A state emergency service is putting out a tender for small FPV quadcopters to look into damaged roofs and gullies, and I want us to win it. It's 150 sets a year: one aircraft on 7-inch propellers, one battery pack and a table stand. Spare packs and bare hulls are separate order lines. Each set has to fit a vehicle locker shelf 500 x 420 x 150 mm, ready on its stand, and the battery must go on and off there. Take-off mass is 1,300 g at most, hover time 24 minutes, and any one rotor must be able to push 18 N to recover from a gust. Swapping a pack has to take under 10 seconds without tools, and a fitted pack mustn't rattle at 2 g of shaking, because that ruins the picture.

They keep their own video kit: a 20 mm wide camera with two M2 holes a side, 16 mm apart, and an 8 W transmitter with its own fan, 33.5 mm square and 12 mm high, on a 25.5 mm hole square. The camera must tilt from level to 25 degrees up. Their chargers are for 22.2 V packs and have a male XT60 and a seven-pin JST-XH header on a lead. They want a lit power button that can't cut the power in flight, and a lid that opens with one hex key. It flies outdoors in full sun up to 35 °C, not in rain. People will pick it up by its back.

Build cost has to stay under 900 dollars a set, with any tooling paid off by the first year's 150. We're a small shop that prints and routs its own drone parts. Our printers can't run fibre-filled filament, and we have no dust extraction for cutting carbon sheet.

# The design

**What the tender fixes**

Two cases size the frame: 18 N upward at any motor, and hover at 1,150 g, which is 2.8 N a rotor. I allow 230 W for hover. For 24 minutes that is 92 Wh. The pack also has to stay quiet at 2 g and come off by hand.

**Fixed arms fill the shelf**

A 7-inch disc is 178 mm across. I set the front motors 260 mm apart, the rear ones 242 mm, and the pairs 194 mm apart fore and aft. The discs then clear each other by 16 mm, and the rear ones clear the body by about 13 mm. Over the discs the aircraft measures 438 x 372 mm, so it fits the shelf unfolded. Folding arms would add four hinges and four locks and gain nothing here.

The arms are bought carbon tubes, 12 x 10 mm, cut to 102 and 131 mm. A rear motor stands 117 mm from its socket's mouth: 18 N x 117 mm = 2.1 N m, over a section modulus of 88 mm³, is 24 MPa. The tube bends 0.18 mm. A solid printed ASA arm of the same diameter, at 2 GPa, would bend 4.7 mm.

**A printed hull between two plates**

Every 15,000 dollars of moulds adds 100 dollars to each of the first 150 sets, so the cost aim settles it: hull, cover, nose, pods, rail, dock and the pack's plastic parts are filament prints. ASA stands the sun and runs on our printers. The hull is printed solid on its underside, so that arm bending runs along the layers. Its sockets are 37 mm deep in front and 35 mm behind. The rear moment presses the socket wall with about 1 MPa. Behind the sockets, two beams 18.5 mm high cross the hull. In the middle the rear one is cut down to 10 mm for the power leads, and the front one has a window for the motor leads.

The top and bottom plates are 2 mm phenolic laminate, drilled and routed, since we can't cut carbon sheet. The top plate is screwed to the hull's posts and beams, and closes the front bay into a box.

Each tube is bonded with epoxy, 0.1 mm a side. The pods' soles are level with the bottom plate's underside, so one surface plate sets all four rotor axes while the epoxy cures.

**Motors and propellers**

I choose 2806 outrunners of 1,300 rpm/V driving the propellers directly. An 18 N thrust needs 310 W of ideal power from a 178 mm disc. At an estimated 21,000 rpm, and with blades 60 % efficient, that is 0.23 N m against a peak of 0.29. Hover, at 58 W a motor and about 8,400 rpm, needs at most 0.07 N m against 0.16 lasting.

Four M3 screws hold each motor. At 0.5 N m each pulls about 830 N, which would creep into plastic, so each clamps on an aluminium sleeve of 4.5 x 3.2 x 5 mm, at 106 MPa.

**Energy within the mass limit**

Six 21700 cells in series, two abreast and three long, give 22.2 V, 5 Ah and 111 Wh for 420 g. With case and fittings the pack weighs about 530 g. A pouch pack of the same energy, at about 150 Wh/kg, weighs 740 g and would take the aircraft to 1,360 g, over the limit. The cells' middle lies 1.6 mm ahead of the rotors' middle, so the pack hardly shifts the balance.

Copper tabs 0.3 mm thick join the cells. Two 50 A fuses side by side sit in the middle of the string. The pack carries a female XT60 and a recessed seven-way socket for the charger's header.

**A pack that slides on and is held by springs**

A strap and a loose plug take two separate actions. Instead the pack slides on from the nose along a 45-degree dovetail rail, and its plug mates at the end of the stroke. A thumb latch holds it.

A tight printed fit would jam or rattle with the prints' scatter, so springs take up the play. Six ball plungers press the pack onto the dovetail's flanks with 4.2 N each: 24 N in all, against a pack weight of 5.2 N. Four would be too few. A sideways shake of 2 g rocks the pack about the narrow dovetail with 10.4 N x 14 mm = 146 N mm, and four plungers and the weight resist with at most 21 N x 6.6 mm = 139. Six bring that to 29 N x 6.6 mm = 191. The price is drag: at a friction of 0.3 the rail holds back a sliding pack with about 20 N, against 14 N with four. Two steel springs behind the dock's plug push the pack forward onto the latch with 14 N; foam pads would set there. The pack can go 0.8 mm past its catch, so that the tooth can rise. The springs alone don't overcome the rail's drag, so the pack may stay up to 0.8 mm behind the tooth until a tug of about 6 N or a hard shake brings it forward. The dock's plug floats 0.5 mm all round, so the rail carries the flight load and the contacts don't.

**Power that mustn't drop out**

Plugging a pack straight into the speed controller's 1,000 µF capacitor would arc at the contacts. A power board therefore charges it through a resistor and then closes its MOSFET switch. The lit 12 mm button commands it. While the flight controller is armed it holds the switch shut, and the board has no trip of its own.

The pack gives 60 A, and the four motors could ask for 160 A. The flight controller holds their sum to 60 A, and the fuses are left to clear a short.

**Air, leads and the lid**

The transmitter's fan draws 0.35 l/s through 245 mm² of floor vents. Its 8 W warm that air by 19 K. The air leaves through the cover's lattice and gills and the other floor vents. The power board lies under the gills and is live with any pack fitted, so it gets a conformal coat.

Three 18 AWG leads run inside each arm, with 30 mm of slack for soldering above the hull's rim. The 10 AWG leads lie in slots that are open from above and, at the tail, in a tunnel that is open below.

The white cover is held by a routed spine with four M3 screws, all for a 2 mm key. It tips, slides back 2.3 mm from under the nose's tab, and lifts off.

**The stand**

A printed PETG trestle beds the front arms, and two legs carry the rear ones. The pack passes 10 mm above the trestle's bridge and 20 mm inside its uprights, so it can be swapped there.

**Order of work**

1. Melt in the inserts, bond the pods' sleeves, then bond tubes, hull and pods on the surface plate, with the bottom plate under the hull.
2. Screw on bottom plate, rail and motors.
3. Solder power board, speed controller and capacitor on the bench and lay them in. Close the dock round its plug.
4. Add flight controller, transmitter, antenna, nose, top plate, cover and spine. Propellers go on after a test without them.

For service, the boards in the hull are reached through cover and top plate. The pack comes off first, because the power board is live with it. The nose stays on.

**Check against the brief**

- Shelf: met, 438 x 372 x 130 mm on the stand.
- Mass: 1,150 g by estimate; to be weighed.
- 24 minutes: uses 83 % of the pack at 230 W; hover power to be tested.
- 18 N from one rotor: motor torque suffices by calculation; thrust to be tested. All four can't do it at once: their ideal power alone is 1,240 W, and the pack gives 1,330 W before losses.
- 10-second swap: to be tested.
- Rattle at 2 g: held by calculation at the drawn sizes, but not yet over the prints' scatter; to be tested. In level flight the springs hold the pack to 2.6 g aft and 4.7 g upward, and against rocking sideways they and the weight have 191 N mm for the 146 needed. That is with the balls pressed in 0.35 mm: prints that leave 0.35 mm more room bring it down to 149, and beyond that the balls no longer touch. Rail and pack therefore need gauging there, or shims under the plungers' collars. A pack left behind the latch's tooth can shift forward once, by up to 0.8 mm: the springs' 14 N and the shake's 10.4 N together beat the drag of 20 N, but the shake can't push it back against the springs.
- Video kit: met in the sizes given. The camera's 20 mm go into 20.2, with M2 holes 16 mm apart, and the transmitter's 33.5 mm into a bay 36 mm wide, on posts 25.5 mm apart. The camera's depth and lens must be asked of the service, because the nose is built round them.
- Chargers: met, 22.2 V, female XT60 and seven-way XH socket. Camera tilt: met, 0 to 30 degrees.
- Button: lit, but not yet shown to be unable to cut the power. The model has only the power board's outline; its circuit must be drawn up, and tested with the firmware and with a broken "armed" wire.
- One key for the lid: met.
- Battery swap on the shelf: missed one-handed. The way is clear if the nose points to the open front, but a hand must hold the aircraft, since the plug parts at about 20 N, the rail drags with another 20 and the set weighs 12 N. One-handed, the pull would bring it down, so the stand must clip the arms and be fastened to the shelf. To be worked out are clips that keep nose and tail down while a pack is pulled off or pushed on, and still open for take-off, and a fastening that the service allows on its shelves.
- Sun and 35 °C: to be tested. The power board warns at 80 °C, because ASA softens at about 100 and a softened hull could drop the aircraft. Heating a loaded hull must show whether 80 is low enough.
- Lifting by the back: the spine alone sees 38 MPa; to be tested with the cover.
- 150 a year: the processes need no moulds; printer hours to be checked.
- 900 dollars: not costed. Printing, bought tubes and routed plates serve it.

Trade-offs I accept: a broken arm can't be unscrewed, so the tender's bare hulls matter. The pack's missing protection board isn't settled: left on the aircraft, the pack feeds up to 10 mA at 5 V and could be flat in three months, so the power board needs a low-voltage cut-off that works only when disarmed. The pack's unfused balance leads I can't accept: a chafed one could set the pack alight, so each must get a small fuse at its tab. That need is missed so far. The fuse must carry the chargers' balancing current, break a short of the cells, and fit where the leads lie 1 mm apart; type and place are to be worked out. The frame's estimated natural frequencies, 95 to 170 Hz, straddle the hover's 140 Hz, so clean control depends on the stack's grommets and the controller's notch filters. The camera has no grommets, so the frequencies must be measured on a built frame before release, and any arm that rings near 140 Hz made stiffer.

**A pack that could burn and a stand that lets go**

The model that follows has neither the stand's clips and fastening nor the balance leads' fuses, and both hold up its release.

design.py (build123d, millimetres) builds the pieces and their assembly, and ends with product, the parts list, where each made piece names the folder of its shop programs. Its other words: bodies: what moves as one, the first standing still; joins: how the copies of a body hold; joints: a tree, each at 0 in the pose drawn; after: joints that move first; holds_by: the pair that keeps a setting, or hand, or load; loose: taken away before the rest moves; stops: copies that meet at the end of a range; followers: pushed along until they touch; springs: their two ends; cables: drawn only; order: each copy with the way it comes from, and how far; show: about six seconds of the product at work; comes_out: pulls right out; beside: lies by the product; yearly: how many are made in a year; spec: the ratings, loads, sizes and flows of such a product; turn: leaves its place by turning; drives: what moves each axis; balances: it walks, flies, swims or balances. Part 1 of 3:

FILE: design.py
"""Seven-inch FPV quadcopter with bonded tube arms and a slide-on battery pack, on its display stand."""
import math
from functools import cache

from build123d import *

# The aircraft's datum is the chassis' underside, amid the rotors. The nose points to -y, and +x is its left.
LIFT = 84                                   # datum above the table, on the stand
SIDES = (-1, 1)
SUB = Mode.SUBTRACT
ON_FLOOR = (Align.CENTER, Align.CENTER, Align.MIN)
UP, DOWN, FORE, AFT = (0, 0, 1), (0, 0, -1), (0, -1, 0), (0, 1, 0)
M2_CLEAR, M3_CLEAR = 2.4, 3.4
M2_INSERT, M3_INSERT, INSERT_LENGTH, INSERT_HOLE = 3, 4, 4, 5.5
PLAY = 0.3                                  # between prints that slide

# Rotors and arms
FRONT_MOTOR, REAR_MOTOR = (130, -97), (121, 97)
FRONT_SWEEP, REAR_SWEEP = -11, 45
ARM_Z, TUBE_D, TUBE_WALL, GLUE_GAP = 8.5, 12, 1, 0.1
FRONT_TUBE, REAR_TUBE = 102, 131            # the ends inside the sockets
TUBE_END = 21                               # from the motor's axis
SOCKET_MOUTHS = (86, 117)                   # front and rear, from the motor's axis
SOCKET_R, SHOULDER, WIRE_BORE = 8.7, 3, 9.6
SOCKET_RIDGE, SOCKET_KEEL = [(2.2, 9.7), (4.2, 7.3), (0, 0)], [(3.5, -ARM_Z), (6.3, -5.7)]
# The hull swells into a faceted node at each socket: its outline on the flank and on its face, as y and z
NODE_XS, MOUTH_CHAMFER = (21.7, 27.3), 1
NODES = [([(-85, 0), (-85, 14), (-79, 26), (-68, 26), (-55, 6.5), (-55, 0)], [(-86.5, 0), (-86.5, 10.5), (-82.5, 18.5), (-72, 18.5), (-66, 9.5), (-66, 0)]),
         ([(-22, 0), (-27, 5), (-27, 25), (-25, 26), (7, 26), (14, 19), (14, 0)], [(-10, 0), (-15, 5), (-15, 14), (-6, 18.5), (9.5, 18.5), (16, 12), (16, 0)])]
# The tubes run through the side walls into two solid beams across the hull
FRONT_BEAM, BEAM_H = [(19.5, -64), (19.5, -79), (17, -85), (5, -82)], 18.5
REAR_BEAM = [(5.5, -7), (17.5, -19), (19.5, -19), (19.5, 5), (18.5, 8), (18.5, 15), (10, 8)]
BLADE_ANGLES = (201.5, 191.5, 223.5, 239)   # front right, front left, rear right, rear left
HANDS = (-1, 1, 1, -1)                      # 1 turns anticlockwise, seen from above

# Motor pod, about the motor's axis on the tray; +x points outward
# Its flat sole is level with the bottom plate's underside. The arms are bonded with all five weighted on a surface plate, which sets the rotors' axes within 0.3 degrees.
TRAY_Z, TRAY_T = 3, 5
TRAY = [(12.5, 0), (10, 11), (-10, 12.5), (-17, 11.5), (-22, 8.5)]
POD_FLANK, POD_BLENDS = [(-23, -TRAY_T), (13, -TRAY_T), (13, 0), (-11, 0), (-14, 3), (-16, 9.5), (-23, 9.5)], (5, 8, 3)
SLEEVE = [(8.5, TRAY_Z - TRAY_T - ARM_Z), (8.5, 3.5), (3.7, 8.2)]
SLEEVE_MOUTH, GUARD_R = 38, 18
LEAD_TUNNEL, LEAD_GUARD = (7.6, 3.4), (14, 13, 4.6)     # width and height; the roof's edge, width and top, 0.9 under the bell
MOTOR_PCD, FLANGE_D = 19, 6.9               # 19 mm motor mount, four M3
# Each screw clamps the motor on an aluminium sleeve (0.5 N m, 830 N, 106 MPa), so that no plastic carries its preload. Full thrust presses the tray with 0.2 MPa
MOTOR_SLEEVE = (4.5, 3.2)                   # as long as the tray is thick, and bonded in it

# 2806 outrunner, from its mounting face; its inside
BELL_D, BELL_Z, BELL_RIM, PROP_SEAT, SHAFT_TOP = 33.5, 5.5, 15, 18.5, 34
STATOR_D, STATOR_Z, STATOR_H, TEETH, POLES = 28, 6.5, 6, 12, 14
MOTOR_FOOT, BEARING_TUBE_D, BEARING_ZS = 3.5, 11, (1.8, 10)
BEARING_D, BEARING_W = 9, 4                 # 684 bearings
SHAFT_D, PROP_SHAFT_D, AIR_GAP, MAGNET_T = 4, 5, 0.25, 1.5

# Propeller: radius, leading edge, trailing edge, rise, blade angle, thickness
HUB_D, HUB_H = 13.5, 7
BLADE = [(4, 3.5, 3.5, 0, 25, 3), (12, 6.5, 5.5, 0.5, 27, 2.6), (20, 9, 7.3, 1.2, 26, 2), (30, 11.3, 8, 1.6, 23, 1.7), (45, 12.5, 7.3, 1.5, 17.5, 1.4),
         (60, 11.4, 6.2, 1.2, 13.5, 1.2), (75, 9, 5, 0.9, 10.5, 1), (84, 6.5, 4.3, 0.6, 9.5, 0.8), (88.9, 1.5, 3.8, 0.3, 9, 0.6)]

# Chassis
WALL, FLOOR, RIM, PLATE_T = 2, 2, 31, 2
NOSE_Y, COVER_END = -102, 101
PLAN = [(17.6, NOSE_Y), (18, -86), (21, -79), (21, 5), (19.5, 8), (19.5, 13), (20.7, 17), (20.5, 52), (19, COVER_END), (17.5, 130), (10.5, 146)]
SEAM = [(NOSE_Y, RIM), (28, RIM), (53, 27), (55, 29.5), (COVER_END, 18)]        # between chassis and cover
SEAM_GAP = 0.2                                                          # where the seam slopes across the layers
TAIL_BEND, TAIL_R, TUNNEL_W = (125, -9), 21.3, 12                       # the power leads turn down to the dock about this line
LEAD_BEND, LEAD_X, LEAD_WAY = 16.1, 3.4, 13
TUNNEL = [(95, 0), (95, 14), (110, 14), (110, 12), (120, 12), (120, 10), (131.5, 10), (137.5, 5), (142, 0)]     # open below; its roof bridges in steps
COVER_TIP, COVER_SLIDE = 1.1, 2.3                                       # the cover tips over the seam's step, slides back from under the nose's tab, and lifts off
PYLON, PYLON_W = [(COVER_END + COVER_SLIDE + PLAY, 10), (122, 10), (122, 25), (127, 30), (127, 37), (COVER_END + COVER_SLIDE + PLAY, 37)], 14
BEAK, BEAK_W = [(95, 37), (95, 31), (104, 22), (104, 37)], 8.4          # carries the spine's front screw, in a slot of the cover
COAX_WAY = [(95, 21), (114, 21), (121.5, 29), (121.5, 34.5), (118.5, 34.5), (114.5, 29.5), (95, 29.5)]   # opens into the antenna's bore
CHEEK_X, CHEEK_BLEND = 12.3, 12
CHEEK = [(CHEEK_X, 0), (15.5, 0), (17.6, 3), (17.6, 25), (14.8, RIM), (CHEEK_X, RIM)]
CHEEK_FLANK = [(-117, -1), (-117, 18), (-130, 29), (-130, 32), (-131, 32), (-131, -1)]
SIDE_FACET = [(55, 6), (55, 17), (58, 21), (65, 21), (68, 17), (68, 6)]
SIDE_RIB = [(-46, 27), (-44.5, 27), (-44.5, 7), (-47, 3), (-52, 3)]
SIDE_GROOVES = [[(-87.4, RIM), (-87.4, 7), (-91, 4.5), (-91, 6), (-88.6, 7.7), (-88.6, RIM)], [(-92.4, RIM), (-92.4, 9.8), (-101, 7.6), (-101, 8.9), (-93.6, 10.8), (-93.6, RIM)],
                [(12.5, 29), (12.5, 19), (14.5, 21), (14.5, 29)]]
GROOVE_XS = (17.3, 17.3, 19.2)
FACET_X, ARCH_X, RIB_X, RIB_H = 19.6, 20.1, 20, 1.7
BILGE, BILGE_Y, BILGE_BACKING = [(17, 0), (22, 6), (22, 0)], (22, 114), [(16, FLOOR), (19, FLOOR), (19, 5.6)]
TAIL_CHAMFER = [(8, 17.5), (20, 6.5), (20, 18), (8, 18)]
BELLY_ARCH = [(-21, -1), (-29, 5.5), (-42, 5.5), (-47, -1)]
VTX_SLOT, BIND_HOLE, BIND_D = [(26, 16), (38, 16), (38, 20), (26, 20)], (-22, 39, 23), 2.5
USB_SLOT = [(-6.5, -2), (6.5, -2), (6.5, 5.2), (-6.5, 5.2)]             # takes a USB-C plug's 12.35 x 6.5 grip
LEAD_WINDOW = (11.4, (-77.5, FRONT_BEAM[0][1]), (4.5, 13.7))           # where the front motors' leads leave their beam
LEAD_SLOT, LEAD_SILL, NOSE_WINDOW_Z = 11, 10, 12                        # the power leads are laid in from above
TAIL_POCKET_X, TAIL_POCKET_END, TAIL_POCKET_H = (9, 15.5), 121, 8
POST_D, SMALL_POST_D, POST_WEB, BOSS_H = 8, 7, 4, 6.5
GOLD_SCREWS = [(s * 10.4, 0) for s in SIDES]
FRONT_POSTS = [(s * 11.5, -92) for s in SIDES]
BEAM_POSTS = [(s * 15, y) for y in (-69.5, -10.5) for s in SIDES]       # with the others they make a closed box of hull and top plate
COWL_SCREW = (0, -90.5)                                                 # through the top plate into the cowl's tongue
SPINE_SCREWS = [(0, 99), (0, 113.7)]
RAIL_SCREWS = [(0, y) for y in (-84, -38, 8, 80)]
DOCK_SCREWS = [(s * 11.5, 134.5) for s in SIDES]
CHIN_SCREWS, CHIN_R = [(s * 7, -143.5) for s in SIDES], 3.2
NOSE_SCREWS = [(s * 7.5, -106.3) for s in SIDES]

# Electronics
STACK_Y, STACK_PITCH, STACK_Z, GROMMET_H, PCB_T = -38, 20, 5, 8, 1.6    # 20 mm flight stack, M3
ESC_SIZE, FC_SIZE = (35, 34), (30, 35)                                  # the speed controller is 42 long with its inlet; the bay is 38 wide
VTX_Y, VTX_PITCH, VTX_Z, VTX_W, VTX_H = 32, 25.5, 14.5, 33.5, 12        # 25.5 mm transmitter mount, M2
# The transmitter's fan faces down on a shut air box. It draws 0.35 l/s of outside air through 245 mm2 of the floor, which holds its 8 W to a rise of about 40 K
# on the ground and in a hover. The air leaves by the lattice, the gills and the floor's other vents: over 450 mm2.
FAN_D, FAN_H, AIR_BOX_W, AIR_BOX_WALL, AIR_BOX_SILL = 19, 5, 30, 1.1, 9
FLOOR_VENTS = [*((s * 10, VTX_Y, 7, 18) for s in SIDES), *((s * 10.5, -58, 5, 11) for s in SIDES), (0, 91.5, 16, 10)]      # x, y, width, length; through floor and bottom plate
BOARD_Y, BOARD_Z, BOARD_W, BOARD_L, BOARD_R = 73.5, 7, 32, 48, 2
BOARD_HOLES = [(x, y) for x in (-13, 13) for y in (-21, 21)]
BOARD_PAD_X, BOARD_PAD_Y, BOARD_LEAD_HOLE = 4.2, 19.5, 3.2
BUTTON_SOCKET, LINK_SOCKET = (-11.8, 8), (-11.8, 0.3)                   # on the power board, for the button and the flight controller
CAP_D, CAP_L, CAP_Y, CAP_Z = 12.5, 20, -11, 21
GPS_Y, GPS_Z, GPS_SHELF = -111, 25, (-114, -103.5)
RECEIVER, RECEIVER_Y, RECEIVER_Z = (13, 10), 129.8, -7.2                # in a pocket of the dock
DIPOLE_AT, DIPOLE_HUB, DIPOLE_D, DIPOLE_L = (20, 146, -6.3), (5, 7), 2.4, 46        # upright behind the pack, in clear view from behind and below
COAX_GROOVE, COAX_GROOVE_W = [(5.4, 133), (5.6, 137), (9, 140.5), DIPOLE_AT[:2]], 1.8
SLACK_R, SLACK_TURNS, SLACK_SPREAD, SLACK_EASE = 3.5, (3.75, 4.5), 52, 12           # 30 mm of each motor lead lie coiled in its arm
ESC_PAD_X, ESC_PAD_YS, ESC_INLET = 15.5, (11, 6.5, 2), (3.6, 22)
ESC_PADS = [(s * ESC_PAD_X, e * y) for e in SIDES for s in SIDES for y in ESC_PAD_YS]
STACK_HOLES = [(x * STACK_PITCH / 2, y * STACK_PITCH / 2) for x in SIDES for y in SIDES]
VTX_HOLES = [(x * VTX_PITCH / 2, y * VTX_PITCH / 2) for x in SIDES for y in SIDES]
STACK_POSTS = [(x, STACK_Y + y) for x, y in STACK_HOLES]
VTX_POSTS = [(x, VTX_Y + y) for x, y in VTX_HOLES]
BOARD_POSTS = [(x, BOARD_Y + y) for x, y in BOARD_HOLES]
ESC_Z = STACK_Z + (GROMMET_H - PCB_T) / 2
FC_Z = ESC_Z + GROMMET_H

# Cover. Front rows: y, half width at the seam, shoulder x and z, crown. Rear rows: y, half width, shoulder, flank and ridge as x and z
COVER_FRONT = [(NOSE_Y, 17.6, 16.6, 32.8, 38.7), (-87, 18.1, 17.2, 33.2, 38.6), (-80, 21, 20, 34.3, 39.2), (-68, 21, 19.3, 36, 39.5), (-42, 21, 18.8, 37, 39.8),
               (-15, 21, 19.3, 36, 39.6), (3, 21, 20, 34.3, 39.2), (8, 19.5, 18.5, 34, 39)]
COVER_REAR = [(8, 19.5, 18.5, 34, 13, 37.3, 7.5, 39), (13, 19.5, 18.5, 34.2, 13, 37.3, 7.5, 39), (18, 20.7, 19.5, 34.6, 13.5, 37.4, 7.5, 39), (30, 20.7, 19.6, 35, 13.5, 37.3, 7.5, 39),
              (50, 20.5, 19.6, 34.7, 13, 36.4, 7.5, 39), (67, 20.1, 19, 31.4, 12, 33.4, 7.3, 37.6), (83, 19.6, 18.4, 27.8, 11, 30, 7.2, 36.9), (COVER_END, 19, 17.5, 23, 10, 26.3, 7, 36.9)]
COVER_WALL, COVER_ROOF = 1.7, 3.2
GILLS = [[(9.5, 50, 35.8), (21, 48, 34.7), (21, 22, 33.8)], [(9.5, 68, 33.1), (21, 66, 31.3), (21, 50, 31.4)], [(9.5, 84, 29.9), (21, 82, 27.7), (21, 68, 27.9)]]
VENT_FLOOR, VENT_T, VENT_W, VENT_Y, VENT_PITCH, VENT_COUNT = 38.2, 1.4, 11, -19.5, 5.6, 8
VENT_OUTER, VENT_INNER, VENT_R = [(4.5, 2), (4.5, -2), (1.4, 0)], [(0.5, 2), (0.5, -2), (3.6, 0)], 0.45
BUTTON_WELL, BUTTON_BOSS = 13.6, 17
BUTTON_Y, BUTTON_Z, BUTTON_D, BUTTON_GRIP = -70, 37.4, 12, 2            # 12 mm panel switch
TAB, TAB_Z = [(8.7, NOSE_Y - 1), (8.7, NOSE_Y), (5, -94.3)], 36.4
TAB_LAP = COVER_SLIDE - PLAY                                            # only the tab's tip lies over the cover
SPINE_Z, SPINE_W, SPINE_END, EAR_R, FORK_RIM = 37, 11, 127, 4.3, 2.4

# Nose rows: y, half width, shoulder, crown. The camera swings on its upper screws
NOSE = [(NOSE_Y - 0.2, 17.6, 31, 38.7), (-115, 16.2, 30.5, 38), (-128, 14, 28.5, 36.3), (-139.5, 11.8, 25, 33.8)]
CAMERA_PIVOT, CAMERA_TILT, TILT_RANGE = (-126.5, 22.5), 15, 15            # from level to 30 degrees up
CAMERA_BODY, WASHER_T = (-3, 5, 2.8), 0.3                               # front, back and top from the pivot
CAMERA_W, CAMERA_SCREWS, LENS_REACH, LENS_D = 20, 16, 15, 18            # 20 mm camera, two M2 a side
CAMERA_FRAME = (20, 20, 5.4)
BEZEL, BEZEL_RIM, BEZEL_MOUTH = (24.8, 30.4, 6), (22.4, 28.2, 5.4), (20.8, 27, 5)       # width, height, corner
BEZEL_STEP = 0.5                                                        # the frame inside the rim lies so far behind the lens' front
BEZEL_LIP, BEZEL_NOTCH = (10, 0.6), (-7, 1.5)                           # the lower lip's width and reach; the side notches' place and height
# The cowl is screwed to the bottom plate below and by this tongue to the top plate above, so that it can't nod
TONGUE, TONGUE_W = [(GPS_SHELF[0], GPS_Z - WALL), (-112, GPS_Z - WALL), (-109, 20), (-86, 20), (-86, RIM - PLATE_T), (-95, RIM - PLATE_T), (-99, GPS_Z), (GPS_SHELF[0], GPS_Z)], 8
ANTENNA_ROOT, ANTENNA_RAKE, ANTENNA_STEM, STEM_D, ANTENNA_D, ANTENNA_L = (121, 32.8), 8, 10, 5, 17, 22

# Bottom plate, rail and dock
BOTTOM_PLATE = [(0, -141), (3.8, -141), (3.8, CHIN_SCREWS[0][1]), (10.2, CHIN_SCREWS[0][1]), (10.5, -131), (12, -121), (15.5, -102), (16, -86), (19, -79), (19, -58), (15.5, -48), (15.5, -12), (19, -5), (19, 8), (16, 20),
                (16, 116), (17.4, 121), (17.4, 130), (10.5, 146)]
LEAD_WAY_Y, AIR_HOLE, AIR_HOLE_YS, BUTTON_WAY = (90, 143.3), 12, (-45, -30, -15), (5, 15.5, 2)
TOP_PLATE = [(15.3, -99), (15.6, -85), (18.6, -78), (18.6, 3), (16, 6)]
RAIL, RAIL_Y = [(4.4, -PLATE_T), (4.4, -4.3), (6.6, -6.5), (6.6, -7.3)], (-96.5, 86)
RAIL_NOSE, RAIL_RAMP = [(3.2, -PLATE_T), (3.2, -6.4), (3.9, -7.1), (3.9, -7.3)], 17.5    # its flanks lift a pack that comes 2.2 low, and centre one that comes 2 aside
WING_ROOT = [(4, -PLATE_T), (4, -3.7), (10, -3.7)]                      # passes over the pack's lip
# At each of three seats a ball plunger presses each lobe with 4.2 N, and holds the pack's lips down on the dovetail's flanks: by calculation it neither lifts nor rocks at 2 g.
# The middle seat lies between the plate screws' heads and the floor's vents.
# Nothing rigid opposes the flanks. The pack can lift 0.6 against the plungers, which leaves 0.4 on each flank and each side for the prints' scatter.
SEAT_YS, SEAT_L, SEAT_TILT = (RAIL_SCREWS[1][1], 11, RAIL_SCREWS[3][1]), 12, 15
PLUNGER_D, PLUNGER_L, PLUNGER_COLLAR, PLUNGER_BALL, PLUNGER_STROKE, PLUNGER_SET = 5, 6, (5.6, 1), 4, 1, 0.35
PLUNGER_NOTCH = (12.8, 7)                                               # in the bottom plate's edge, over each plunger's back: its floor and length
KEEPER, KEEPER_Y = [*WING_ROOT, (12, -5.5), (19, -7), (26.7, -7), (26.7, -3.5), (25.2, -PLATE_T)], (43, 59, 67)
# The pack stops with its rear cap on the dock's face, 48 behind the catch and 0.8 past it; that short chain scatters 0.4.
# Two steel springs behind the dock's plug then press the pack forward with about 14 N. The rail drags with about 20 N, so it takes a tug or a shake to bring the pack onto the latch's tooth.
PACK_END, OVERTRAVEL = 122, 0.8
DOCK, DOCK_Z, DOCK_WALL = [(16, PACK_END + OVERTRAVEL), (16, 133), (10.5, 146)], -21, 1.5
PLUG_SPRING, PLUG_SPRING_X, PLUG_WELL_D, EAR_ROOM = (4.5, 3.5, 0, 4), 10.8, 5.2, 3                                     # 6 long when free; 6.8 N each as fitted, and 9.6 N at the stop
PLUG_Z, PLUG_PITCH, PLUG_PIN, PLUG_CUP, PLUG_W, PLUG_H = -14.5, 7.2, 3.5, 4.2, 15.8, 8.2        # XT60
PACK_PLUG_L, DOCK_PLUG_L, PLUG_EARS = 8, 16, (27.2, 2.8, 5.8)           # the dock's is an XT60E-M: its ears' span, front and back
DOCK_PLUG_Y, PLUG_FLOAT = PACK_END, 0.5                                  # it floats in the dock and follows the pack, so that the contacts carry no load

# Pack, as it hangs on the rail
CELL_D, CELL_L, CELL_X, CELL_Z, CELL_Y = 21.2, 70.2, 10.9, -20.5, -108.4        # 21700 cells
LOBE_X, LOBE_R, BORE_R, VALLEY_R = 11.1, 12.5, 11, 14                           # the bores take the largest cells, 21.7, and their separator
BED_Z = CELL_Z - math.sqrt((BORE_R - GLUE_GAP - CELL_D / 2) ** 2 - (LOBE_X - CELL_X) ** 2)      # the cells lie on the floor of their bores
PACK_FRONT, CASE_Y, CHANNEL_END, COLLAR_Y, CAP_STEP, TONGUE_END = -114, (-109, 108), -99, 88, 116, 129
PACK_TOP, PACK_BOTTOM, TONGUE_TOP = CELL_Z + LOBE_R, CELL_Z - LOBE_R, -23.5
LIP, LIP_BLEND = [(12, PACK_TOP - 1), (10, -5.7), (8.4, -4.3)], 2
CHANNEL = [(4.8, -3), (4.8, -4.7), (7, -6.9), (7, PACK_TOP)]            # its flanks hang on the rail's; it has 0.4 a side and 0.7 below
MOUTH, MOUTH_L = [(6.8, -3), (6.8, -4.6), (8.3, -6.1), (8.3, PACK_TOP)], 12
SIDE_RIDGE = [(LOBE_X + LOBE_R - 0.3, CELL_Z - 1.6), (LOBE_X + LOBE_R + 0.5, CELL_Z - 0.6), (LOBE_X + LOBE_R + 0.5, CELL_Z + 0.6), (LOBE_X + LOBE_R - 0.3, CELL_Z + 1.6)]
CELL_WAYS = [(6, CELL_Z - 4.4), (9, CELL_Z), (9, -9.5), (7, -9.5), (4.8, -11)]  # for the tabs' folds and the balance leads
SCALLOP, SCALLOP_Y, SCALLOP_PITCH, SCALLOPS = [(4.6, -5.5), (5.9, -3.5), (5.9, 3.5), (4.6, 5.5)], -91, 17.7, 10
BOSS_R, LOW_BOSS, HIGH_BOSS, RIDGE_SCREW = 3, (21.2, -30), (21.7, -11.5), (0, -7.3)
CAP_W, ROOM_END, PLUG_LIP = 38, 114, 0.8
HEAD_WELL = (4.2, 2)                                                    # the rear cap's screws lie sunk in their bosses
PLUG_SEAM, TONGUE_SLOT = (0.8, 0.6, 0.4), ((-14.6, -13.4), (PACK_END, PACK_END + 3))       # a line round the plug: offset, width, depth
PACK_PLUG_Y = PACK_END - PLUG_LIP
BALANCE_Z, BALANCE, BALANCE_FLANGE = -28.2, (18.2, 4.1, 7.5), (19.8, 5.7, 1)    # JST XHP-7: width, height, length
BALANCE_Y, ROOM_FLOOR = TONGUE_END - 1 - BALANCE[2], BALANCE_Z - BALANCE_FLANGE[1] / 2 - 0.2
LEAD_ROOM = [(18, ROOM_FLOOR), (18, -13.5), (14.5, PACK_TOP - 2)]
STAY_T, STAY_TOP, STAY_FOOT = 2, -9.4, (15, 1.5)
TAB_T, TAB_W, TAB_PAST, TAB_FOLD, TAB_R, TAB_TURN = 0.3, 7, 3, 1.5, 0.3, 55
FOLD_REACH = 10.7                                                               # from the cell's axis: spread, the tab spans two cells of 21.7 side by side
TAB_LEG, CELL_PITCH = FOLD_REACH + TAB_PAST, CELL_L + TAB_FOLD
TAIL_X, TAIL_Z, TAIL_L = 12.4, -30, 8.5                                         # the end tab's solder tail
END_TAB_FOOT = 12.5
FUSE, FUSE_GAP, FUSE_PITCH, BRIDGE_EAR = (10, 3.2, 3.2), 5, 3.8, (3, 7.5)
SEPARATOR_T, SEPARATOR_ZS = 0.25, (-4, 8)
LUG_X, LUG_TOP, LEDGE_Z, LEDGE_Y = (LOBE_X + LOBE_R, 31.4), -9, (-28, -23), 72
# The latch is a lever on a pin inside the lug. Its tooth stands 4.2 above the keeper's underside, and clears it by 0.8 when pressed.
LATCH_PIVOT, LATCH_SWING, LATCH_PIN = (95, -13.8), 15, (2, 10)
PIN_BORE, PIN_WELL, LATCH_EYE = 2.05, (5, 1.2), 2.4                             # a solid pin, free in the eye; silicone holds its end in a well, and is picked out to draw it
CATCH, LATCH_TOP, LATCH_FLAT, LATCH_PAD = (75, -5), -2.8, 1, (27.3, 84)         # the middle of the tooth's face; the thumb pad's inner side and rear edge
CATCH_R = math.dist(CATCH, LATCH_PIVOT)
THUMB_SCOOP = ((30.2, 77.5, -0.8), 3.5)
LATCH_TONGUE, LATCH_EYE_R = 4, 3
SPRING_SEAT, SPRING_POCKET = (27.6, 80, LEDGE_Z[1] - 1.5), 4.2
SPRING_WIRE, SPRING_D, SPRING_COILS, SPRING_FREE, SPRING_FITTED = 0.35, 3.6, 10, 17, 12.5     # 1.7 to 3.2 N

# Stand, from the table
TRESTLE = [(31, 35), (35, 31), (44, 0), (62.5, 0), (62.5, 60), (60.5, 64), (60.5, 88), (51.5, 88), (51.5, 64), (53.5, 60), (53.5, 36), (51, 33), (51, 11), (45, 11), (37.5, 38), (34, 41)]
TRESTLE_FLANK = [(-81, 0), (-59, 0), (-59, 22), (-68, 75), (-73, 88), (-90, 88), (-90, 66), (-81, 60)]
BRIDGE_DEPTH, LEG_W, LEG_FOOT, LEG_TENON, LEG = 10, 8, 7, 8, (51.5, 27)
SPARE_PACK, SPARE_CHASSIS = ((150, -152.3), 132), ((385, 38), 2.5)       # where they lie, and their headings


def mirrored(half):
    """A closed outline from its +x half."""
    return [*half, *((-x, y) for x, y in reversed(half) if x)]


def on_side(side, points):
    return [(side * x, y) for x, y in points]


def across(y):
    """The cross section at y: sketch x is x, sketch y is z, and the normal points forward."""
    return Plane.XZ.offset(-y)


def outline(plane, points, radius=0):
    with BuildSketch(plane) as sketch:
        Polygon(*points, align=None)
        if radius:
            fillet(sketch.vertices(), radius)
    return sketch.sketch


def seat(at, outward):
    """Place of a screw, insert or hole on a face."""
    return Location(Plane(at, z_dir=outward))


def holes(seats, d, depth):
    with Locations(*seats):
        Cylinder(d / 2, depth, align=(Align.CENTER, Align.CENTER, Align.MAX), mode=SUB)


def posts(points, d, top, foot=0):
    with Locations(*[(x, y, foot) for x, y in points]):
        Cylinder(d / 2, top - foot, align=ON_FLOOR)


def block(xs, ys, zs, mode=Mode.ADD):
    with Locations((sum(xs) / 2, sum(ys) / 2, sum(zs) / 2)):
        Box(abs(xs[1] - xs[0]), abs(ys[1] - ys[0]), abs(zs[1] - zs[0]), mode=mode)


def wide(w):
    return -w / 2, w / 2


def seats(points, z, outward):
    return [seat((x, y, z), outward) for x, y in points]


def on_lobe(out, along):
    """A point of the cross section at the pack's seat: out from the left lobe, and outward along its tangent."""
    sin, cos = math.sin(math.radians(SEAT_TILT)), math.cos(math.radians(SEAT_TILT))
    return LOBE_X + (LOBE_R + out) * sin + along * cos, CELL_Z + (LOBE_R + out) * cos - along * sin


def on_catch(z):
    """A point of the tooth's face, which is an arc about the pivot: a pull on the pack doesn't turn the latch."""
    return LATCH_PIVOT[0] - math.sqrt(CATCH_R ** 2 - (z - LATCH_PIVOT[1]) ** 2), z


def released(y, z):
    """Where a point of the pressed latch lies at rest."""
    arm = Vector(0, y - LATCH_PIVOT[0], z - LATCH_PIVOT[1]).rotate(Axis.X, -LATCH_SWING)
    return LATCH_PIVOT[0] + arm.Y, LATCH_PIVOT[1] + arm.Z


def floor_vents():
    with BuildSketch() as sketch:
        for x, y, width, length in FLOOR_VENTS:
            with Locations((x, y)):
                RectangleRounded(width, length, 2)
    return sketch.sketch


def motor_place(side, motor, sweep):
    """On the tray, with +x outward along the arm."""
    return Location((side * motor[0], motor[1], TRAY_Z), (0, 0, sweep if side > 0 else 180 - sweep))


MOTORS = [motor_place(s, *arm) for arm in ((FRONT_MOTOR, FRONT_SWEEP), (REAR_MOTOR, REAR_SWEEP)) for s in SIDES]
TUBE_LENGTHS = (FRONT_TUBE, FRONT_TUBE, REAR_TUBE, REAR_TUBE)
# each tube's inner end: the normal points outward, sketch y is up
TUBES = [Plane(place * Location(Plane.YZ) * Pos(0, ARM_Z - TRAY_Z, -TUBE_END - length)) for place, length in zip(MOTORS, TUBE_LENGTHS)]
SOCKET_DEPTHS = [TUBE_END + length - SOCKET_MOUTHS[k // 2] for k, length in enumerate(TUBE_LENGTHS)]
MOTOR_HOLES = [(MOTOR_PCD / 2 * math.cos(a), MOTOR_PCD / 2 * math.sin(a)) for a in map(math.radians, (45, 135, 225, 315))]
ALONG_Y = lambda y, z: Location((0, y, z), (-90, 0, 0))
CAMERA = Location((0, *CAMERA_PIVOT), (-CAMERA_TILT, 0, 0))
LENS = Plane(CAMERA * Location(Plane.XZ) * Pos(0, -CAMERA_SCREWS / 2, 0))
ANTENNA = Location((0, *ANTENNA_ROOT), (ANTENNA_RAKE - 90, 0, 0))
CHASSIS_M3 = [*seats(GOLD_SCREWS + FRONT_POSTS + BEAM_POSTS, RIM - PLATE_T, UP), *seats(SPINE_SCREWS, SPINE_Z, UP), *seats(STACK_POSTS, STACK_Z, UP),
              *seats(GOLD_SCREWS + FRONT_POSTS + RAIL_SCREWS + DOCK_SCREWS, 0, DOWN)]
CHASSIS_M2 = [*seats(VTX_POSTS, VTX_Z, UP), *seats(BOARD_POSTS, BOARD_Z, UP)]
NOSE_M3 = [*seats(CHIN_SCREWS + NOSE_SCREWS, 0, DOWN), *seats([COWL_SCREW], RIM - PLATE_T, UP)]
LOW_BOSSES, HIGH_BOSSES = ([(s * x, z) for s in SIDES] for x, z in (LOW_BOSS, HIGH_BOSS))
CASE_M2 = [*(seat((x, CASE_Y[0], z), FORE) for x, z in [*LOW_BOSSES, RIDGE_SCREW]), *(seat((x, CASE_Y[1], z), AFT) for x, z in HIGH_BOSSES + LOW_BOSSES)]
PLUNGER_OUT = PLUNGER_COLLAR[1] + PLUNGER_STROKE - PLUNGER_SET      # from the wing to the lobe
PLUNGERS = [seat((s * x, y, z), Vector(DOWN).rotate(Axis.Y, s * SEAT_TILT)) for x, z in [on_lobe(PLUNGER_OUT, 0)] for y in SEAT_YS for s in SIDES]
PLUNGER_WAYS = [tuple(Plane(at).z_dir) for at in PLUNGERS]
PLUG_SPRINGS = [ALONG_Y(DOCK_PLUG_Y + PLUG_EARS[2], PLUG_Z) * Pos(s * PLUG_SPRING_X, 0, 0) for s in SIDES]
LATCH_PIN_SEAT = seat((LUG_X[1], *LATCH_PIVOT), (1, 0, 0))


def tube_seat(mouth, depth, wire_way):
    """Bore for an arm with a lead-in and a shoulder, and the leads' way beyond it. The normal of mouth points out; both bores are roofed at 45 degrees to print."""
    for r, length in ((TUBE_D / 2 + GLUE_GAP, depth), (WIRE_BORE / 2, depth + wire_way)):
        with BuildSketch(mouth) as bore:
            Circle(r)
            Polygon(*mirrored([(r / math.sqrt(2), r / math.sqrt(2)), (r * math.sqrt(2) - r - 0.4, r + 0.4)]), align=None)
        extrude(bore.sketch, length, dir=-mouth.z_dir, mode=SUB)
    with Locations(mouth.location):
        Cone(TUBE_D / 2, TUBE_D / 2 + 0.8, 0.8, align=(Align.CENTER, Align.CENTER, Align.MAX), mode=SUB)


def mouth_chamfer(mouth, radius):
    """Takes off what lies outside a 45 degree cone, which has that radius at the mouth."""
    section = Plane(mouth.origin, mouth.x_dir, -mouth.y_dir)
    revolve(outline(section, [(radius, 0), (radius + 4, -4), (radius + 4, 0)]), Axis(mouth.origin, mouth.z_dir), mode=SUB)


@cache
def make_chassis():
    with BuildPart() as part:
        # hull, cut to the cover's seam and the tail's fall
        extrude(outline(Plane.XY, mirrored(PLAN)), RIM, dir=UP)
        with BuildSketch(Plane.YZ):
            Polygon(*SEAM, (TAIL_BEND[0], TAIL_BEND[1] + TAIL_R), (TAIL_BEND[0], 0), (NOSE_Y, 0), align=None)
            with Locations(TAIL_BEND):
                Circle(TAIL_R)
        extrude(amount=25, both=True, mode=Mode.INTERSECT)
        for s in SIDES:
            extrude(outline(across(COVER_END + 1), on_side(s, TAIL_CHAMFER)), 50, dir=AFT, mode=SUB)
        # facets, ribs, grooves and nodes of the flanks
        for s in SIDES:
            extrude(outline(Plane.YZ.offset(s * FACET_X), SIDE_FACET), 2, dir=(s, 0, 0), mode=SUB)
            extrude(outline(Plane.YZ.offset(s * RIB_X), SIDE_RIB), RIB_H, dir=(s, 0, 0))
            for groove, x in zip(SIDE_GROOVES, GROOVE_XS):
                extrude(outline(Plane.YZ.offset(s * x), groove), WALL, dir=(s, 0, 0), mode=SUB)
            extrude(outline(Plane.YZ.offset(s * ARCH_X), BELLY_ARCH), 2, dir=(s, 0, 0), mode=SUB)
            for node in NODES:
                flank, face = (outline(Plane.YZ.offset(s * x), points) for x, points in zip(NODE_XS, node))
                extrude(flank, 2 * WALL, dir=(-s, 0, 0))
                loft([flank, face], ruled=True)
        # equipment bay
        bay = [(PLAN[0][0] - WALL, NOSE_Y + WALL), *((x - WALL, y) for x, y in PLAN[1:8]), (PLAN[8][0] - WALL, COVER_END - WALL)]
        extrude(outline(Plane.XY.offset(FLOOR), mirrored(bay)), RIM, dir=UP, mode=SUB)
        # the transmitter's air box, which the power leads pass, and the floor's vents
        block(wide(39), [VTX_Y + y for y in wide(VTX_PITCH + AIR_BOX_WALL)], (FLOOR, VTX_Z))
        block(wide(AIR_BOX_W), [VTX_Y + y for y in wide(VTX_PITCH - AIR_BOX_WALL)], (FLOOR, VTX_Z), SUB)
        block(wide(LEAD_SLOT), [VTX_Y + y for y in wide(VTX_W)], (AIR_BOX_SILL, VTX_Z), SUB)
        extrude(floor_vents(), FLOOR, dir=UP, mode=SUB)
        # bilge chamfers of the rear half, backed inside
        for s in SIDES:
            extrude(outline(across(BILGE_Y[0] - WALL), on_side(s, BILGE_BACKING)), COVER_END - BILGE_Y[0], dir=AFT)
            extrude(outline(across(BILGE_Y[0]), on_side(s, BILGE)), BILGE_Y[1] - BILGE_Y[0], dir=AFT, mode=SUB)
        # antenna pylon and camera cheeks
        extrude(outline(Plane.YZ, PYLON), PYLON_W / 2, both=True)
        extrude(outline(Plane.YZ, BEAK), BEAK_W / 2, both=True)
        for s in SIDES:
            with BuildSketch(across(NOSE_Y)) as cheek:
                Polygon(*on_side(s, CHEEK), align=None)
                fillet(cheek.vertices().sort_by_distance((s * CHEEK[3][0], CHEEK[3][1], 0))[0], CHEEK_BLEND)
            extrude(amount=NOSE_Y - CHEEK_FLANK[2][0], dir=FORE)
        extrude(outline(Plane.YZ, CHEEK_FLANK), 20, both=True, mode=SUB)
        # arm sockets, chamfered at their mouths and ridged on top
        for tube, depth in zip(TUBES, SOCKET_DEPTHS):
            with BuildSketch(tube.offset(-SHOULDER)):
                Circle(SOCKET_R)
                Polygon(*mirrored(SOCKET_KEEL), align=None)
                with Locations((0, -ARM_Z - 1)):
                    Rectangle(2 * SOCKET_R, 2, mode=SUB)
            extrude(amount=SHOULDER + depth)
            mouth_chamfer(tube.offset(depth), SOCKET_R - MOUTH_CHAMFER)
            with BuildSketch(tube.offset(-SHOULDER)) as ridge:
                Polygon(*mirrored(SOCKET_RIDGE), align=None)
                fillet(ridge.vertices().group_by(Axis.Y)[-1], 1.5)
            extrude(amount=SHOULDER + depth)
        # beams, posts with their webs, the capacitor's saddle over the power leads' slot, bosses and floor ribs
        for beam in (FRONT_BEAM, REAR_BEAM):
            extrude(outline(Plane.XY, mirrored(beam)), BEAM_H, dir=UP)
        posts(GOLD_SCREWS + FRONT_POSTS, POST_D, RIM - PLATE_T)
        posts(BEAM_POSTS, POST_D, RIM - PLATE_T, BEAM_H)
        for points, reach in ((GOLD_SCREWS + BEAM_POSTS, 20), (FRONT_POSTS, 17)):
            for x, y in points:
                block((x, math.copysign(reach, x)), (y - POST_WEB / 2, y + POST_WEB / 2), (FLOOR, RIM - PLATE_T))
        block(wide(2 * GOLD_SCREWS[1][0]), wide(POST_D), (BEAM_H, CAP_Z))
        holes([seat((0, CAP_Y, CAP_Z), FORE)], CAP_D + 2 * GLUE_GAP, CAP_L)
        block(wide(LEAD_SLOT), (CAP_Y, CAP_Y + CAP_L), (LEAD_SILL, CAP_Z), SUB)
        posts(RAIL_SCREWS, POST_D, BOSS_H)
        for (_, y), span in ((RAIL_SCREWS[1], 39), (RAIL_SCREWS[3], 36)):
            block(wide(span), (y - WALL / 2, y + WALL / 2), (FLOOR, BOSS_H))
        block(wide(WALL), (0, VTX_Y - VTX_PITCH / 2), (FLOOR, BOSS_H))
        block(wide(LEAD_WINDOW[0]), *LEAD_WINDOW[1:], SUB)
        posts(STACK_POSTS, POST_D, STACK_Z)
        posts(VTX_POSTS, SMALL_POST_D, VTX_Z)
        posts(BOARD_POSTS, SMALL_POST_D, BOARD_Z)
        for tube, depth in zip(TUBES, SOCKET_DEPTHS):
            tube_seat(tube.offset(depth), depth, SHOULDER + 2)
        # ways for the power leads, coax and camera lead, and pockets under the tail
        extrude(outline(Plane.YZ, TUNNEL), TUNNEL_W / 2, both=True, mode=SUB)
        extrude(outline(Plane.YZ, COAX_WAY), 2, both=True, mode=SUB)
        holes([ANTENNA * Pos(0, 0, ANTENNA_STEM)], STEM_D + 2 * GLUE_GAP, ANTENNA_STEM)
        block(wide(LEAD_WAY), (NOSE_Y, NOSE_Y + WALL), (NOSE_WINDOW_Z, RIM), SUB)
        for s in SIDES:
            block([s * x for x in TAIL_POCKET_X], (COVER_END + 1, TAIL_POCKET_END), (0, TAIL_POCKET_H), SUB)
        # the transmitter's card slot and bind hole on the right; the flight controller's USB slot on the left
        extrude(outline(Plane.YZ.offset(-17), VTX_SLOT, 1.5), 5, dir=(-1, 0, 0), mode=SUB)
        holes([seat(BIND_HOLE, (-1, 0, 0))], BIND_D, 5)
        extrude(outline(Plane.YZ.offset(18), [(STACK_Y + y, FC_Z + PCB_T + z) for y, z in USB_SLOT], 1.5), 5, dir=(1, 0, 0), mode=SUB)
        holes(CHASSIS_M3, M3_INSERT, INSERT_HOLE - 0.5)
        holes(seats(RAIL_SCREWS, 0, DOWN), M3_INSERT, INSERT_HOLE)
        holes(CHASSIS_M2, M2_INSERT, INSERT_HOLE)
    return part.part


def seam_z(y):
    (y0, z0), (y1, z1) = next((a, b) for a, b in zip(SEAM, SEAM[1:]) if y <= b[0] or b == SEAM[-1])
    return z0 + (z1 - z0) * (y - y0) / (y1 - y0)


def crowned(y, foot, half, shoulder, crown):
    """Section with leaning sides and an arched top."""
    with BuildSketch(across(y)) as sketch:
        with BuildLine():
            Polyline((-shoulder[0], shoulder[1]), (-half, foot), (half, foot), shoulder)
            ThreePointArc(shoulder, (0, crown), (-shoulder[0], shoulder[1]))
        make_face()
    return sketch.sketch


def ridged(y, foot, half, shoulder, flank, ridge):
    """Section whose flanks sweep up to a flat ridge."""
    left = [(-x, z) for x, z in (ridge, flank, shoulder)]
    with BuildSketch(across(y)) as sketch:
        with BuildLine():
            Polyline(left[2], (-half, foot), (half, foot), shoulder)
            Spline(shoulder, flank, ridge)
            Line(ridge, left[0])
            Spline(*left)
        make_face()
    return sketch.sketch


def spine_outline(plane, grow=0, end=SPINE_END):
    x, half, r = GOLD_SCREWS[1][0], SPINE_W / 2 + grow, EAR_R + grow
    with BuildSketch(plane) as sketch:
        Polygon(*mirrored([(x, -r), (x + r * math.cos(math.radians(45)), r * math.sin(math.radians(45))), (half, x + r * math.sqrt(2) - half), (half, end)]), align=None)
        with Locations(*GOLD_SCREWS):
            Circle(r)
        fillet([v for v in sketch.vertices() if abs(abs(v.X) - half) < 0.01 and v.Y < end - 1], 14 - grow)
        fillet(sketch.vertices().group_by(Axis.Y)[-1], 1.5)
    return sketch.sketch


@cache
def make_cover():
    w, roof = COVER_WALL, COVER_ROOF
    with BuildPart() as part:
        front = [crowned(y, RIM - 1, half, (x, z), crown) for y, half, x, z, crown in COVER_FRONT]
        loft(front[:3], ruled=True)
        loft(front[2:7])
        loft(front[6:], ruled=True)
        rear = [ridged(y, seam_z(y) - 1, half, (sx, sz), (fx, fz), (rx, rz)) for y, half, sx, sz, fx, fz, rx, rz in COVER_REAR]
        loft(rear[:3], ruled=True)
        loft(rear[2:])
        # rim round the spine's fork
        with BuildPart() as rim:
            extrude(spine_outline(Plane.XY.offset(RIM + 2), FORK_RIM, 30), SPINE_Z + PLATE_T - RIM - 1, dir=UP)
            fillet(rim.edges().group_by(Axis.Z)[-1], 1)
            extrude(outline(Plane.YZ, [(4, 40.5), (31, 37), (31, 41), (4, 41)]), 20, both=True, mode=SUB)
        # hollow
        loft([crowned(y - (y == NOSE_Y), RIM - 2, half - w, (x - w, z - w + 0.3), crown - roof - 0.7 * (y < -85)) for y, half, x, z, crown in COVER_FRONT], ruled=True, mode=SUB)
        loft([outline(across(min(y, COVER_END - w)), mirrored([(half - w, seam_z(y) - 2), (sx - w, max(sz - 4.6, seam_z(y) + 0.3)), (min(fx, 10) - 2.5, fz - 4.5), (rx - 3, SPINE_Z - w)]))
              for y, half, sx, sz, fx, fz, rx, _ in COVER_REAR], ruled=True, mode=SUB)
        posts(GOLD_SCREWS, POST_D, SPINE_Z, RIM)
        block(wide(2 * GOLD_SCREWS[1][0]), (-EAR_R - w, COVER_REAR[1][0]), (SPINE_Z - w, SPINE_Z - 0.5))
        posts([(0, BUTTON_Y)], BUTTON_BOSS, BUTTON_Z, BUTTON_Z - BUTTON_GRIP)
        extrude(outline(Plane.YZ, [(NOSE_Y - 1, RIM), (SEAM[1][0] - 2, RIM), *((y, z + SEAM_GAP) for y, z in SEAM[1:]), (COVER_END, 0), (NOSE_Y - 1, 0)]), 25, both=True, mode=SUB)
        block(wide(BEAK_W + 2 * PLAY), (BEAK[0][0] - COVER_SLIDE - PLAY, COVER_END), (0, SPINE_Z + 1), SUB)       # slot for the pylon's beak
        # groove for the spine; notch for the nose's tab, with a ledge that the tab's tip holds down
        extrude(spine_outline(Plane.XY.offset(SPINE_Z), 0.25), 5, dir=UP, mode=SUB)
        holes(seats(GOLD_SCREWS, SPINE_Z, UP), M3_CLEAR, 8)
        notch = [(x + 0.25, y + 0.25) for x, y in TAB]
        extrude(outline(Plane.XY.offset(TAB_Z - 0.1), mirrored(notch)), 5, dir=UP, mode=SUB)
        with BuildSketch(Plane.XY.offset(RIM)):
            Polygon(*mirrored(notch), align=None)
            with Locations((0, TAB[2][1] - TAB_LAP)):
                Rectangle(2 * TAB[0][0], 2 * TAB_LAP, align=(Align.CENTER, Align.MIN), mode=SUB)
        extrude(amount=10, mode=SUB)
        # vent trough with its lattice, and the button's seat
        extrude(outline(across(-8), mirrored([(VENT_W / 2 - 0.8, VENT_FLOOR), (VENT_W / 2 + 1.6, VENT_FLOOR + 2)])), -8 - BUTTON_Y, dir=FORE, mode=SUB)
        block(wide(VENT_W), (VENT_Y + VENT_PITCH / 2, VENT_Y - (VENT_COUNT - 0.5) * VENT_PITCH), (RIM, VENT_FLOOR - VENT_T), SUB)
        with BuildSketch(Plane.XY.offset(RIM)) as lattice:
            for s in SIDES:
                with Locations(*[(0, VENT_Y - k * VENT_PITCH) for k in range(VENT_COUNT)]):
                    Polygon(*on_side(s, VENT_OUTER), align=None)
                with Locations(*[(0, VENT_Y - (k + 0.5) * VENT_PITCH) for k in range(VENT_COUNT - 1)]):
                    Polygon(*on_side(s, VENT_INNER), align=None)
            fillet(lattice.vertices(), VENT_R)
        extrude(amount=10, mode=SUB)
        holes([seat((0, BUTTON_Y, BUTTON_Z + 4), UP)], BUTTON_WELL, 4)
        holes([seat((0, BUTTON_Y, BUTTON_Z), UP)], BUTTON_D + 0.2, 5)
        # three gills a side, each with its outlet in the inner corner
        for s in SIDES:
            for gill in GILLS:
                extrude(Face(Wire.make_polygon([(s * x, y, z) for x, y, z in gill])), 10, dir=UP, mode=SUB)
                x, y, z = gill[0]
                extrude(outline(Plane.XY.offset(z + 1), [(s * (x + 0.9), y - 0.4), (s * (x + 4.6), y - 1.1), (s * (x + 3.3), y - 3.6)], VENT_R), 10, dir=DOWN, mode=SUB)
    return part.part


def domed(y, foot, half, shoulder, crown):
    """Section with upright sides and a full round top."""
    rise = shoulder + 0.68 * (crown - shoulder)
    with BuildSketch(across(y)) as sketch:
        with BuildLine():
            Polyline((-half, shoulder), (-half, foot), (half, foot), (half, shoulder))
            Spline((half, shoulder), (0.66 * half, rise), (0, crown), (-0.66 * half, rise), (-half, shoulder))
        make_face()
    return sketch.sketch


def octagon(plane, width, height, corner):
    return outline(plane, mirrored([(width / 2 - corner, -height / 2), (width / 2, corner - height / 2), (width / 2, height / 2 - corner), (width / 2 - corner, height / 2)]), 2)

@cache
def make_nose():
    inner, outer = CAMERA_W / 2 + 0.1, CHEEK_X - PLAY
    with BuildPart() as part:
        loft([domed(y, 0, half, shoulder, crown) for y, half, shoulder, crown in NOSE])
        for s in SIDES:
            block((s * outer, s * 20), (NOSE_Y, NOSE[-1][0]), (-1, RIM + 0.2), SUB)
        extrude(octagon(LENS.offset(7), *BEZEL), LENS_REACH - 6.5, dir=LENS.z_dir)
        with Locations(LENS.offset(LENS_REACH + 0.5).location * Pos(0, -BEZEL[1] / 2, 0)):
            Box(BEZEL_LIP[0], (BEZEL[1] - BEZEL_RIM[1]) / 2, BEZEL_LIP[1], align=(Align.CENTER, Align.MIN, Align.MIN))
        with Locations(LENS.offset(LENS_REACH - BEZEL_STEP).location * Pos(0, BEZEL_NOTCH[0], 0)):
            Box(BEZEL[0] + 1, BEZEL_NOTCH[1], 2, align=ON_FLOOR, mode=SUB)
        extrude(outline(Plane.XY.offset(TAB_Z), mirrored(TAB)), NOSE[0][3] - TAB_Z - 0.1, dir=UP)
        for s in SIDES:
            extrude(outline(across(NOSE_Y - 1.5), [(s * 3, NOSE[0][3]), (s * 9.5, TAB_Z + 0.6), (s * 9.5, NOSE[0][3])]), 10, dir=AFT, mode=SUB)
        # seam at the tab's root
        with BuildPart(mode=SUB):
            block(wide(2 * TAB[0][0]), (NOSE_Y - 0.8, NOSE_Y - 0.3), (TAB_Z, NOSE[0][3] + 1))
            extrude(domed(NOSE_Y, 0, NOSE[0][1], NOSE[0][2] - 0.5, NOSE[0][3] - 0.5), 1, dir=FORE, mode=SUB)
        # the camera's room, open below and behind
        loft([domed(y, -1, inner, shoulder, crown) for y, shoulder, crown in ((NOSE_Y, 32, 36), (-128, 29.5, 34.3), (-137.5, 26, 32))], ruled=True, mode=SUB)
        front, back, top = CAMERA_BODY
        with Locations(CAMERA * Rot(-TILT_RANGE, 0, 0) * Pos(0, (front + back) / 2, -CAMERA_SCREWS / 2)):
            Box(2 * inner, back - front + 2 * PLAY, CAMERA_SCREWS + 2 * (top + PLAY), mode=SUB)
        posts(CHIN_SCREWS + NOSE_SCREWS, POST_D, INSERT_HOLE)
        for x, y in CHIN_SCREWS:
            block((x - POST_D / 2, x + POST_D / 2), (y, NOSE[-1][0] + 1), (0, INSERT_HOLE))
        extrude(octagon(LENS.offset(4), *BEZEL_MOUTH), LENS_REACH, dir=LENS.z_dir, mode=SUB)
        extrude(octagon(LENS.offset(LENS_REACH - BEZEL_STEP), *BEZEL_RIM), 3, dir=LENS.z_dir, mode=SUB)
        posts(CHIN_SCREWS, M3_INSERT + WALL, INSERT_HOLE)
        # the satellite module's shelf, and the tongue that reaches under the top plate
        block(wide(2 * inner + 1), GPS_SHELF, (GPS_Z - WALL, GPS_Z))
        extrude(outline(Plane.YZ, TONGUE), TONGUE_W / 2, both=True)
        holes(NOSE_M3, M3_INSERT, INSERT_HOLE - 1)
        # pivot holes
        with BuildSketch(Plane.YZ):
            with Locations(CAMERA_PIVOT):
                Circle(1.1)
            with BuildLine(mode=Mode.PRIVATE):
                swing = CenterArc(CAMERA_PIVOT, CAMERA_SCREWS, 270 - CAMERA_TILT - TILT_RANGE + 0.7, 2 * TILT_RANGE - 1.4)
            SlotArc(swing, M2_CLEAR)
        extrude(amount=15, both=True, mode=SUB)
    return part.part


@cache
def make_pod():
    mouth = Plane((-SLEEVE_MOUTH, 0, ARM_Z - TRAY_Z), FORE, (-1, 0, 0))
    with BuildPart() as part:
        extrude(outline(Plane.XY.offset(-TRAY_T), [*TRAY, *((x, -y) for x, y in reversed(TRAY[1:]))], 2), 22, dir=UP)
        with BuildSketch(Plane.XZ) as flank:
            Polygon(*POD_FLANK, align=None)
            for corner, radius in zip(POD_FLANK[3:], POD_BLENDS):
                fillet(flank.vertices().sort_by_distance((*corner, 0))[0], radius)
        extrude(amount=15, both=True, mode=Mode.INTERSECT)
        extrude(outline(mouth, mirrored(SLEEVE), 1.5), SLEEVE_MOUTH - GUARD_R + 1, dir=(1, 0, 0))
        with Locations((0, 0, 3)):
            Cylinder(GUARD_R, 20, align=ON_FLOOR, mode=SUB)
        Cone(GUARD_R - 3, GUARD_R, 3, align=ON_FLOOR, mode=SUB)
        # the phase leads pass under the bell in a roofed tunnel
        edge, width, top = LEAD_GUARD
        block((-GUARD_R - 1, -edge), wide(width), (0, top))
        tube_seat(mouth, SLEEVE_MOUTH - TUBE_END, 1.5)
        block((-TUBE_END, -edge), wide(LEAD_TUNNEL[0]), (0, LEAD_TUNNEL[1]), SUB)
        # holes for the screws' sleeves, and room for the shaft's end
        holes(seats(MOTOR_HOLES, 0, UP), MOTOR_SLEEVE[0] + 2 * GLUE_GAP, TRAY_T)
        holes([seat((0, 0, 0), UP)], 8, TRAY_T)
    return part.part


def make_spine():
    with BuildPart() as part:
        extrude(spine_outline(Plane.XY), PLATE_T, dir=UP)
        holes(seats(GOLD_SCREWS + SPINE_SCREWS, PLATE_T, UP), M3_CLEAR, PLATE_T)
    return part.part


def make_top_plate():
    # lies under the cover; the button's lead drops in with the cover, from above
    with BuildPart() as part:
        with BuildSketch() as sketch:
            Polygon(*mirrored(TOP_PLATE), align=None)
            fillet(sketch.vertices(), 2)
            with Locations(*[(0, y) for y in AIR_HOLE_YS]):
                Circle(AIR_HOLE / 2, mode=SUB)
            with Locations((0, BUTTON_Y)):
                Circle(BUTTON_BOSS / 2 + 0.5, mode=SUB)
                RectangleRounded(*BUTTON_WAY, align=(Align.CENTER, Align.MIN), mode=SUB)
            with Locations(*GOLD_SCREWS, *FRONT_POSTS, *BEAM_POSTS, COWL_SCREW):
                Circle(M3_CLEAR / 2, mode=SUB)
        extrude(amount=PLATE_T)
    return part.part


def make_bottom_plate():
    # lies between chassis and pack
    with BuildPart() as part:
        with BuildSketch() as sketch:
            Polygon(*mirrored(BOTTOM_PLATE), align=None)
            with Locations(*[(s * (PLUNGER_NOTCH[0] + 5), y) for y in SEAT_YS for s in SIDES]):
                Rectangle(10, PLUNGER_NOTCH[1], mode=SUB)
            fillet([v for v in sketch.vertices() if v.Y > CHIN_SCREWS[0][1] + 1], 1.2)
            with Locations(*CHIN_SCREWS):
                Circle(CHIN_R)
            with Locations((0, sum(LEAD_WAY_Y) / 2)):
                RectangleRounded(LEAD_WAY, LEAD_WAY_Y[1] - LEAD_WAY_Y[0], 2, mode=SUB)
            add(floor_vents(), mode=SUB)
            with Locations(*GOLD_SCREWS, *FRONT_POSTS, *RAIL_SCREWS, *DOCK_SCREWS, *CHIN_SCREWS, *NOSE_SCREWS):
                Circle(M3_CLEAR / 2, mode=SUB)
        extrude(amount=PLATE_T)
    return part.part


def make_rail():
    # male dovetail with a ramped nose, three seats for the pack, and the latch's keeper on its left
    (root, tip, toe), (y0, y1), foot = KEEPER_Y, RAIL_Y, RAIL[-1][1]
    (x0, web), (x1, low) = KEEPER[1], KEEPER[-3]
    with BuildPart() as part:
        extrude(outline(across(root), KEEPER), COLLAR_Y - root, dir=AFT)
        extrude(outline(Plane.XY, [(x0, root), (x1, tip), (x1, root)]), 10, dir=DOWN, mode=SUB)
        extrude(outline(Plane.YZ, [(root, web), (tip, web), (toe, low), (root, low)]), x1, dir=(1, 0, 0), mode=SUB)
        holes([seat((x1, *LATCH_PIVOT), (1, 0, 0))], 2 * CATCH_R, x1)
        # seats: a wing for a plunger on each side
        wing = [*WING_ROOT, on_lobe(PLUNGER_OUT, -3.6), on_lobe(PLUNGER_OUT, 4.3), (20.5, -PLATE_T)]
        for y in SEAT_YS:
            for s in SIDES:
                extrude(outline(across(y - SEAT_L / 2), on_side(s, wing)), SEAT_L, dir=AFT)
        holes(PLUNGERS, PLUNGER_D + GLUE_GAP, 2 * PLUNGER_L)
        # dovetail
        loft([outline(across(y0), mirrored(RAIL_NOSE)), outline(across(y0 + RAIL_RAMP), mirrored(RAIL))], ruled=True)
        extrude(outline(across(y0 + RAIL_RAMP), mirrored(RAIL)), y1 - y0 - RAIL_RAMP, dir=AFT)
        extrude(outline(Plane.YZ, [(y0, foot + 1.5), (y0 + 4, foot), (y0, foot)]), 7, both=True, mode=SUB)
        with Locations(*seats(RAIL_SCREWS, foot, DOWN)):
            CounterSinkHole(M3_CLEAR / 2, 3.56, counter_sink_angle=90)
    return part.part


def dock_half(z0, z1):
    """Dock and dock cap part at the plug's axis and shut in its ears and their springs. The plug floats all round; two ledges behind it take the mating push."""
    (span, front, back), room = PLUG_EARS, (PLUG_Z - PLUG_H / 2 - PLUG_FLOAT, PLUG_Z + PLUG_H / 2 + PLUG_FLOAT)
    with BuildPart() as part:
        extrude(outline(Plane.XY.offset(z0), mirrored(DOCK), 1.5), z1 - z0, dir=UP)
        block(wide(PLUG_W + 2 * PLUG_FLOAT), (DOCK[0][1], DOCK_PLUG_Y + DOCK_PLUG_L + OVERTRAVEL), room, SUB)
        block(wide(span + 2 * PLUG_FLOAT), (DOCK_PLUG_Y + front - PLAY, DOCK_PLUG_Y + back + EAR_ROOM), room, SUB)
        holes([at * Pos(0, 0, PLUG_SPRING[3]) for at in PLUG_SPRINGS], PLUG_WELL_D, PLUG_SPRING[3])       # wells that keep the springs in place
        block(wide(LEAD_WAY), (DOCK_PLUG_Y + DOCK_PLUG_L - 1.5, DOCK[-1][1] - DOCK_WALL), (room[0], 0), SUB)
        holes(seats(DOCK_SCREWS, z1, UP), M3_CLEAR, z1 - z0)
    return part.part


def make_dock():
    (x, y, z), (hub_d, hub_l) = DIPOLE_AT, DIPOLE_HUB
    with BuildPart() as part:
        add(dock_half(PLUG_Z, -PLATE_T))
        # open behind, so that it slides on round the leads
        block(wide(LEAD_WAY), (DOCK_PLUG_Y + DOCK_PLUG_L, DOCK[-1][1]), (PLUG_Z, 0), SUB)
        # the dipole's lug, its coax groove and the receiver's pocket
        with BuildSketch(Plane.XY.offset(z - hub_l / 2 - WALL)):
            SlotCenterPoint(((x + 12.5) / 2, y - 2), (x, y), hub_d + 2 * WALL)
        extrude(amount=-PLATE_T - z + hub_l / 2 + WALL)
        holes([seat((x, y, -PLATE_T), UP)], hub_d + 2 * GLUE_GAP, -PLATE_T - z + hub_l / 2)
        with Locations(seat((x, y, z - hub_l / 2), DOWN)):
            Cone(hub_d / 2 + GLUE_GAP, DIPOLE_D / 2 + PLAY, WALL, align=ON_FLOOR, mode=SUB)
        with BuildSketch(Plane.XY.offset(RECEIVER_Z)):
            with Locations((0, RECEIVER_Y)):
                Rectangle(RECEIVER[0] + 2 * PLAY, RECEIVER[1] + 2 * PLAY)
            for start, end in zip(COAX_GROOVE, COAX_GROOVE[1:]):
                SlotCenterPoint(((start[0] + end[0]) / 2, (start[1] + end[1]) / 2), end, COAX_GROOVE_W)
        extrude(amount=-RECEIVER_Z, mode=SUB)
    return part.part


def make_dock_cap():
    with BuildPart() as part:
        add(dock_half(DOCK_Z, PLUG_Z))
        # the wall that shuts the dock behind the leads
        block(wide(LEAD_WAY - 2 * PLAY), (DOCK[-1][1] - DOCK_WALL, DOCK[-1][1]), (PLUG_Z, -PLATE_T - PLAY))
    return part.part
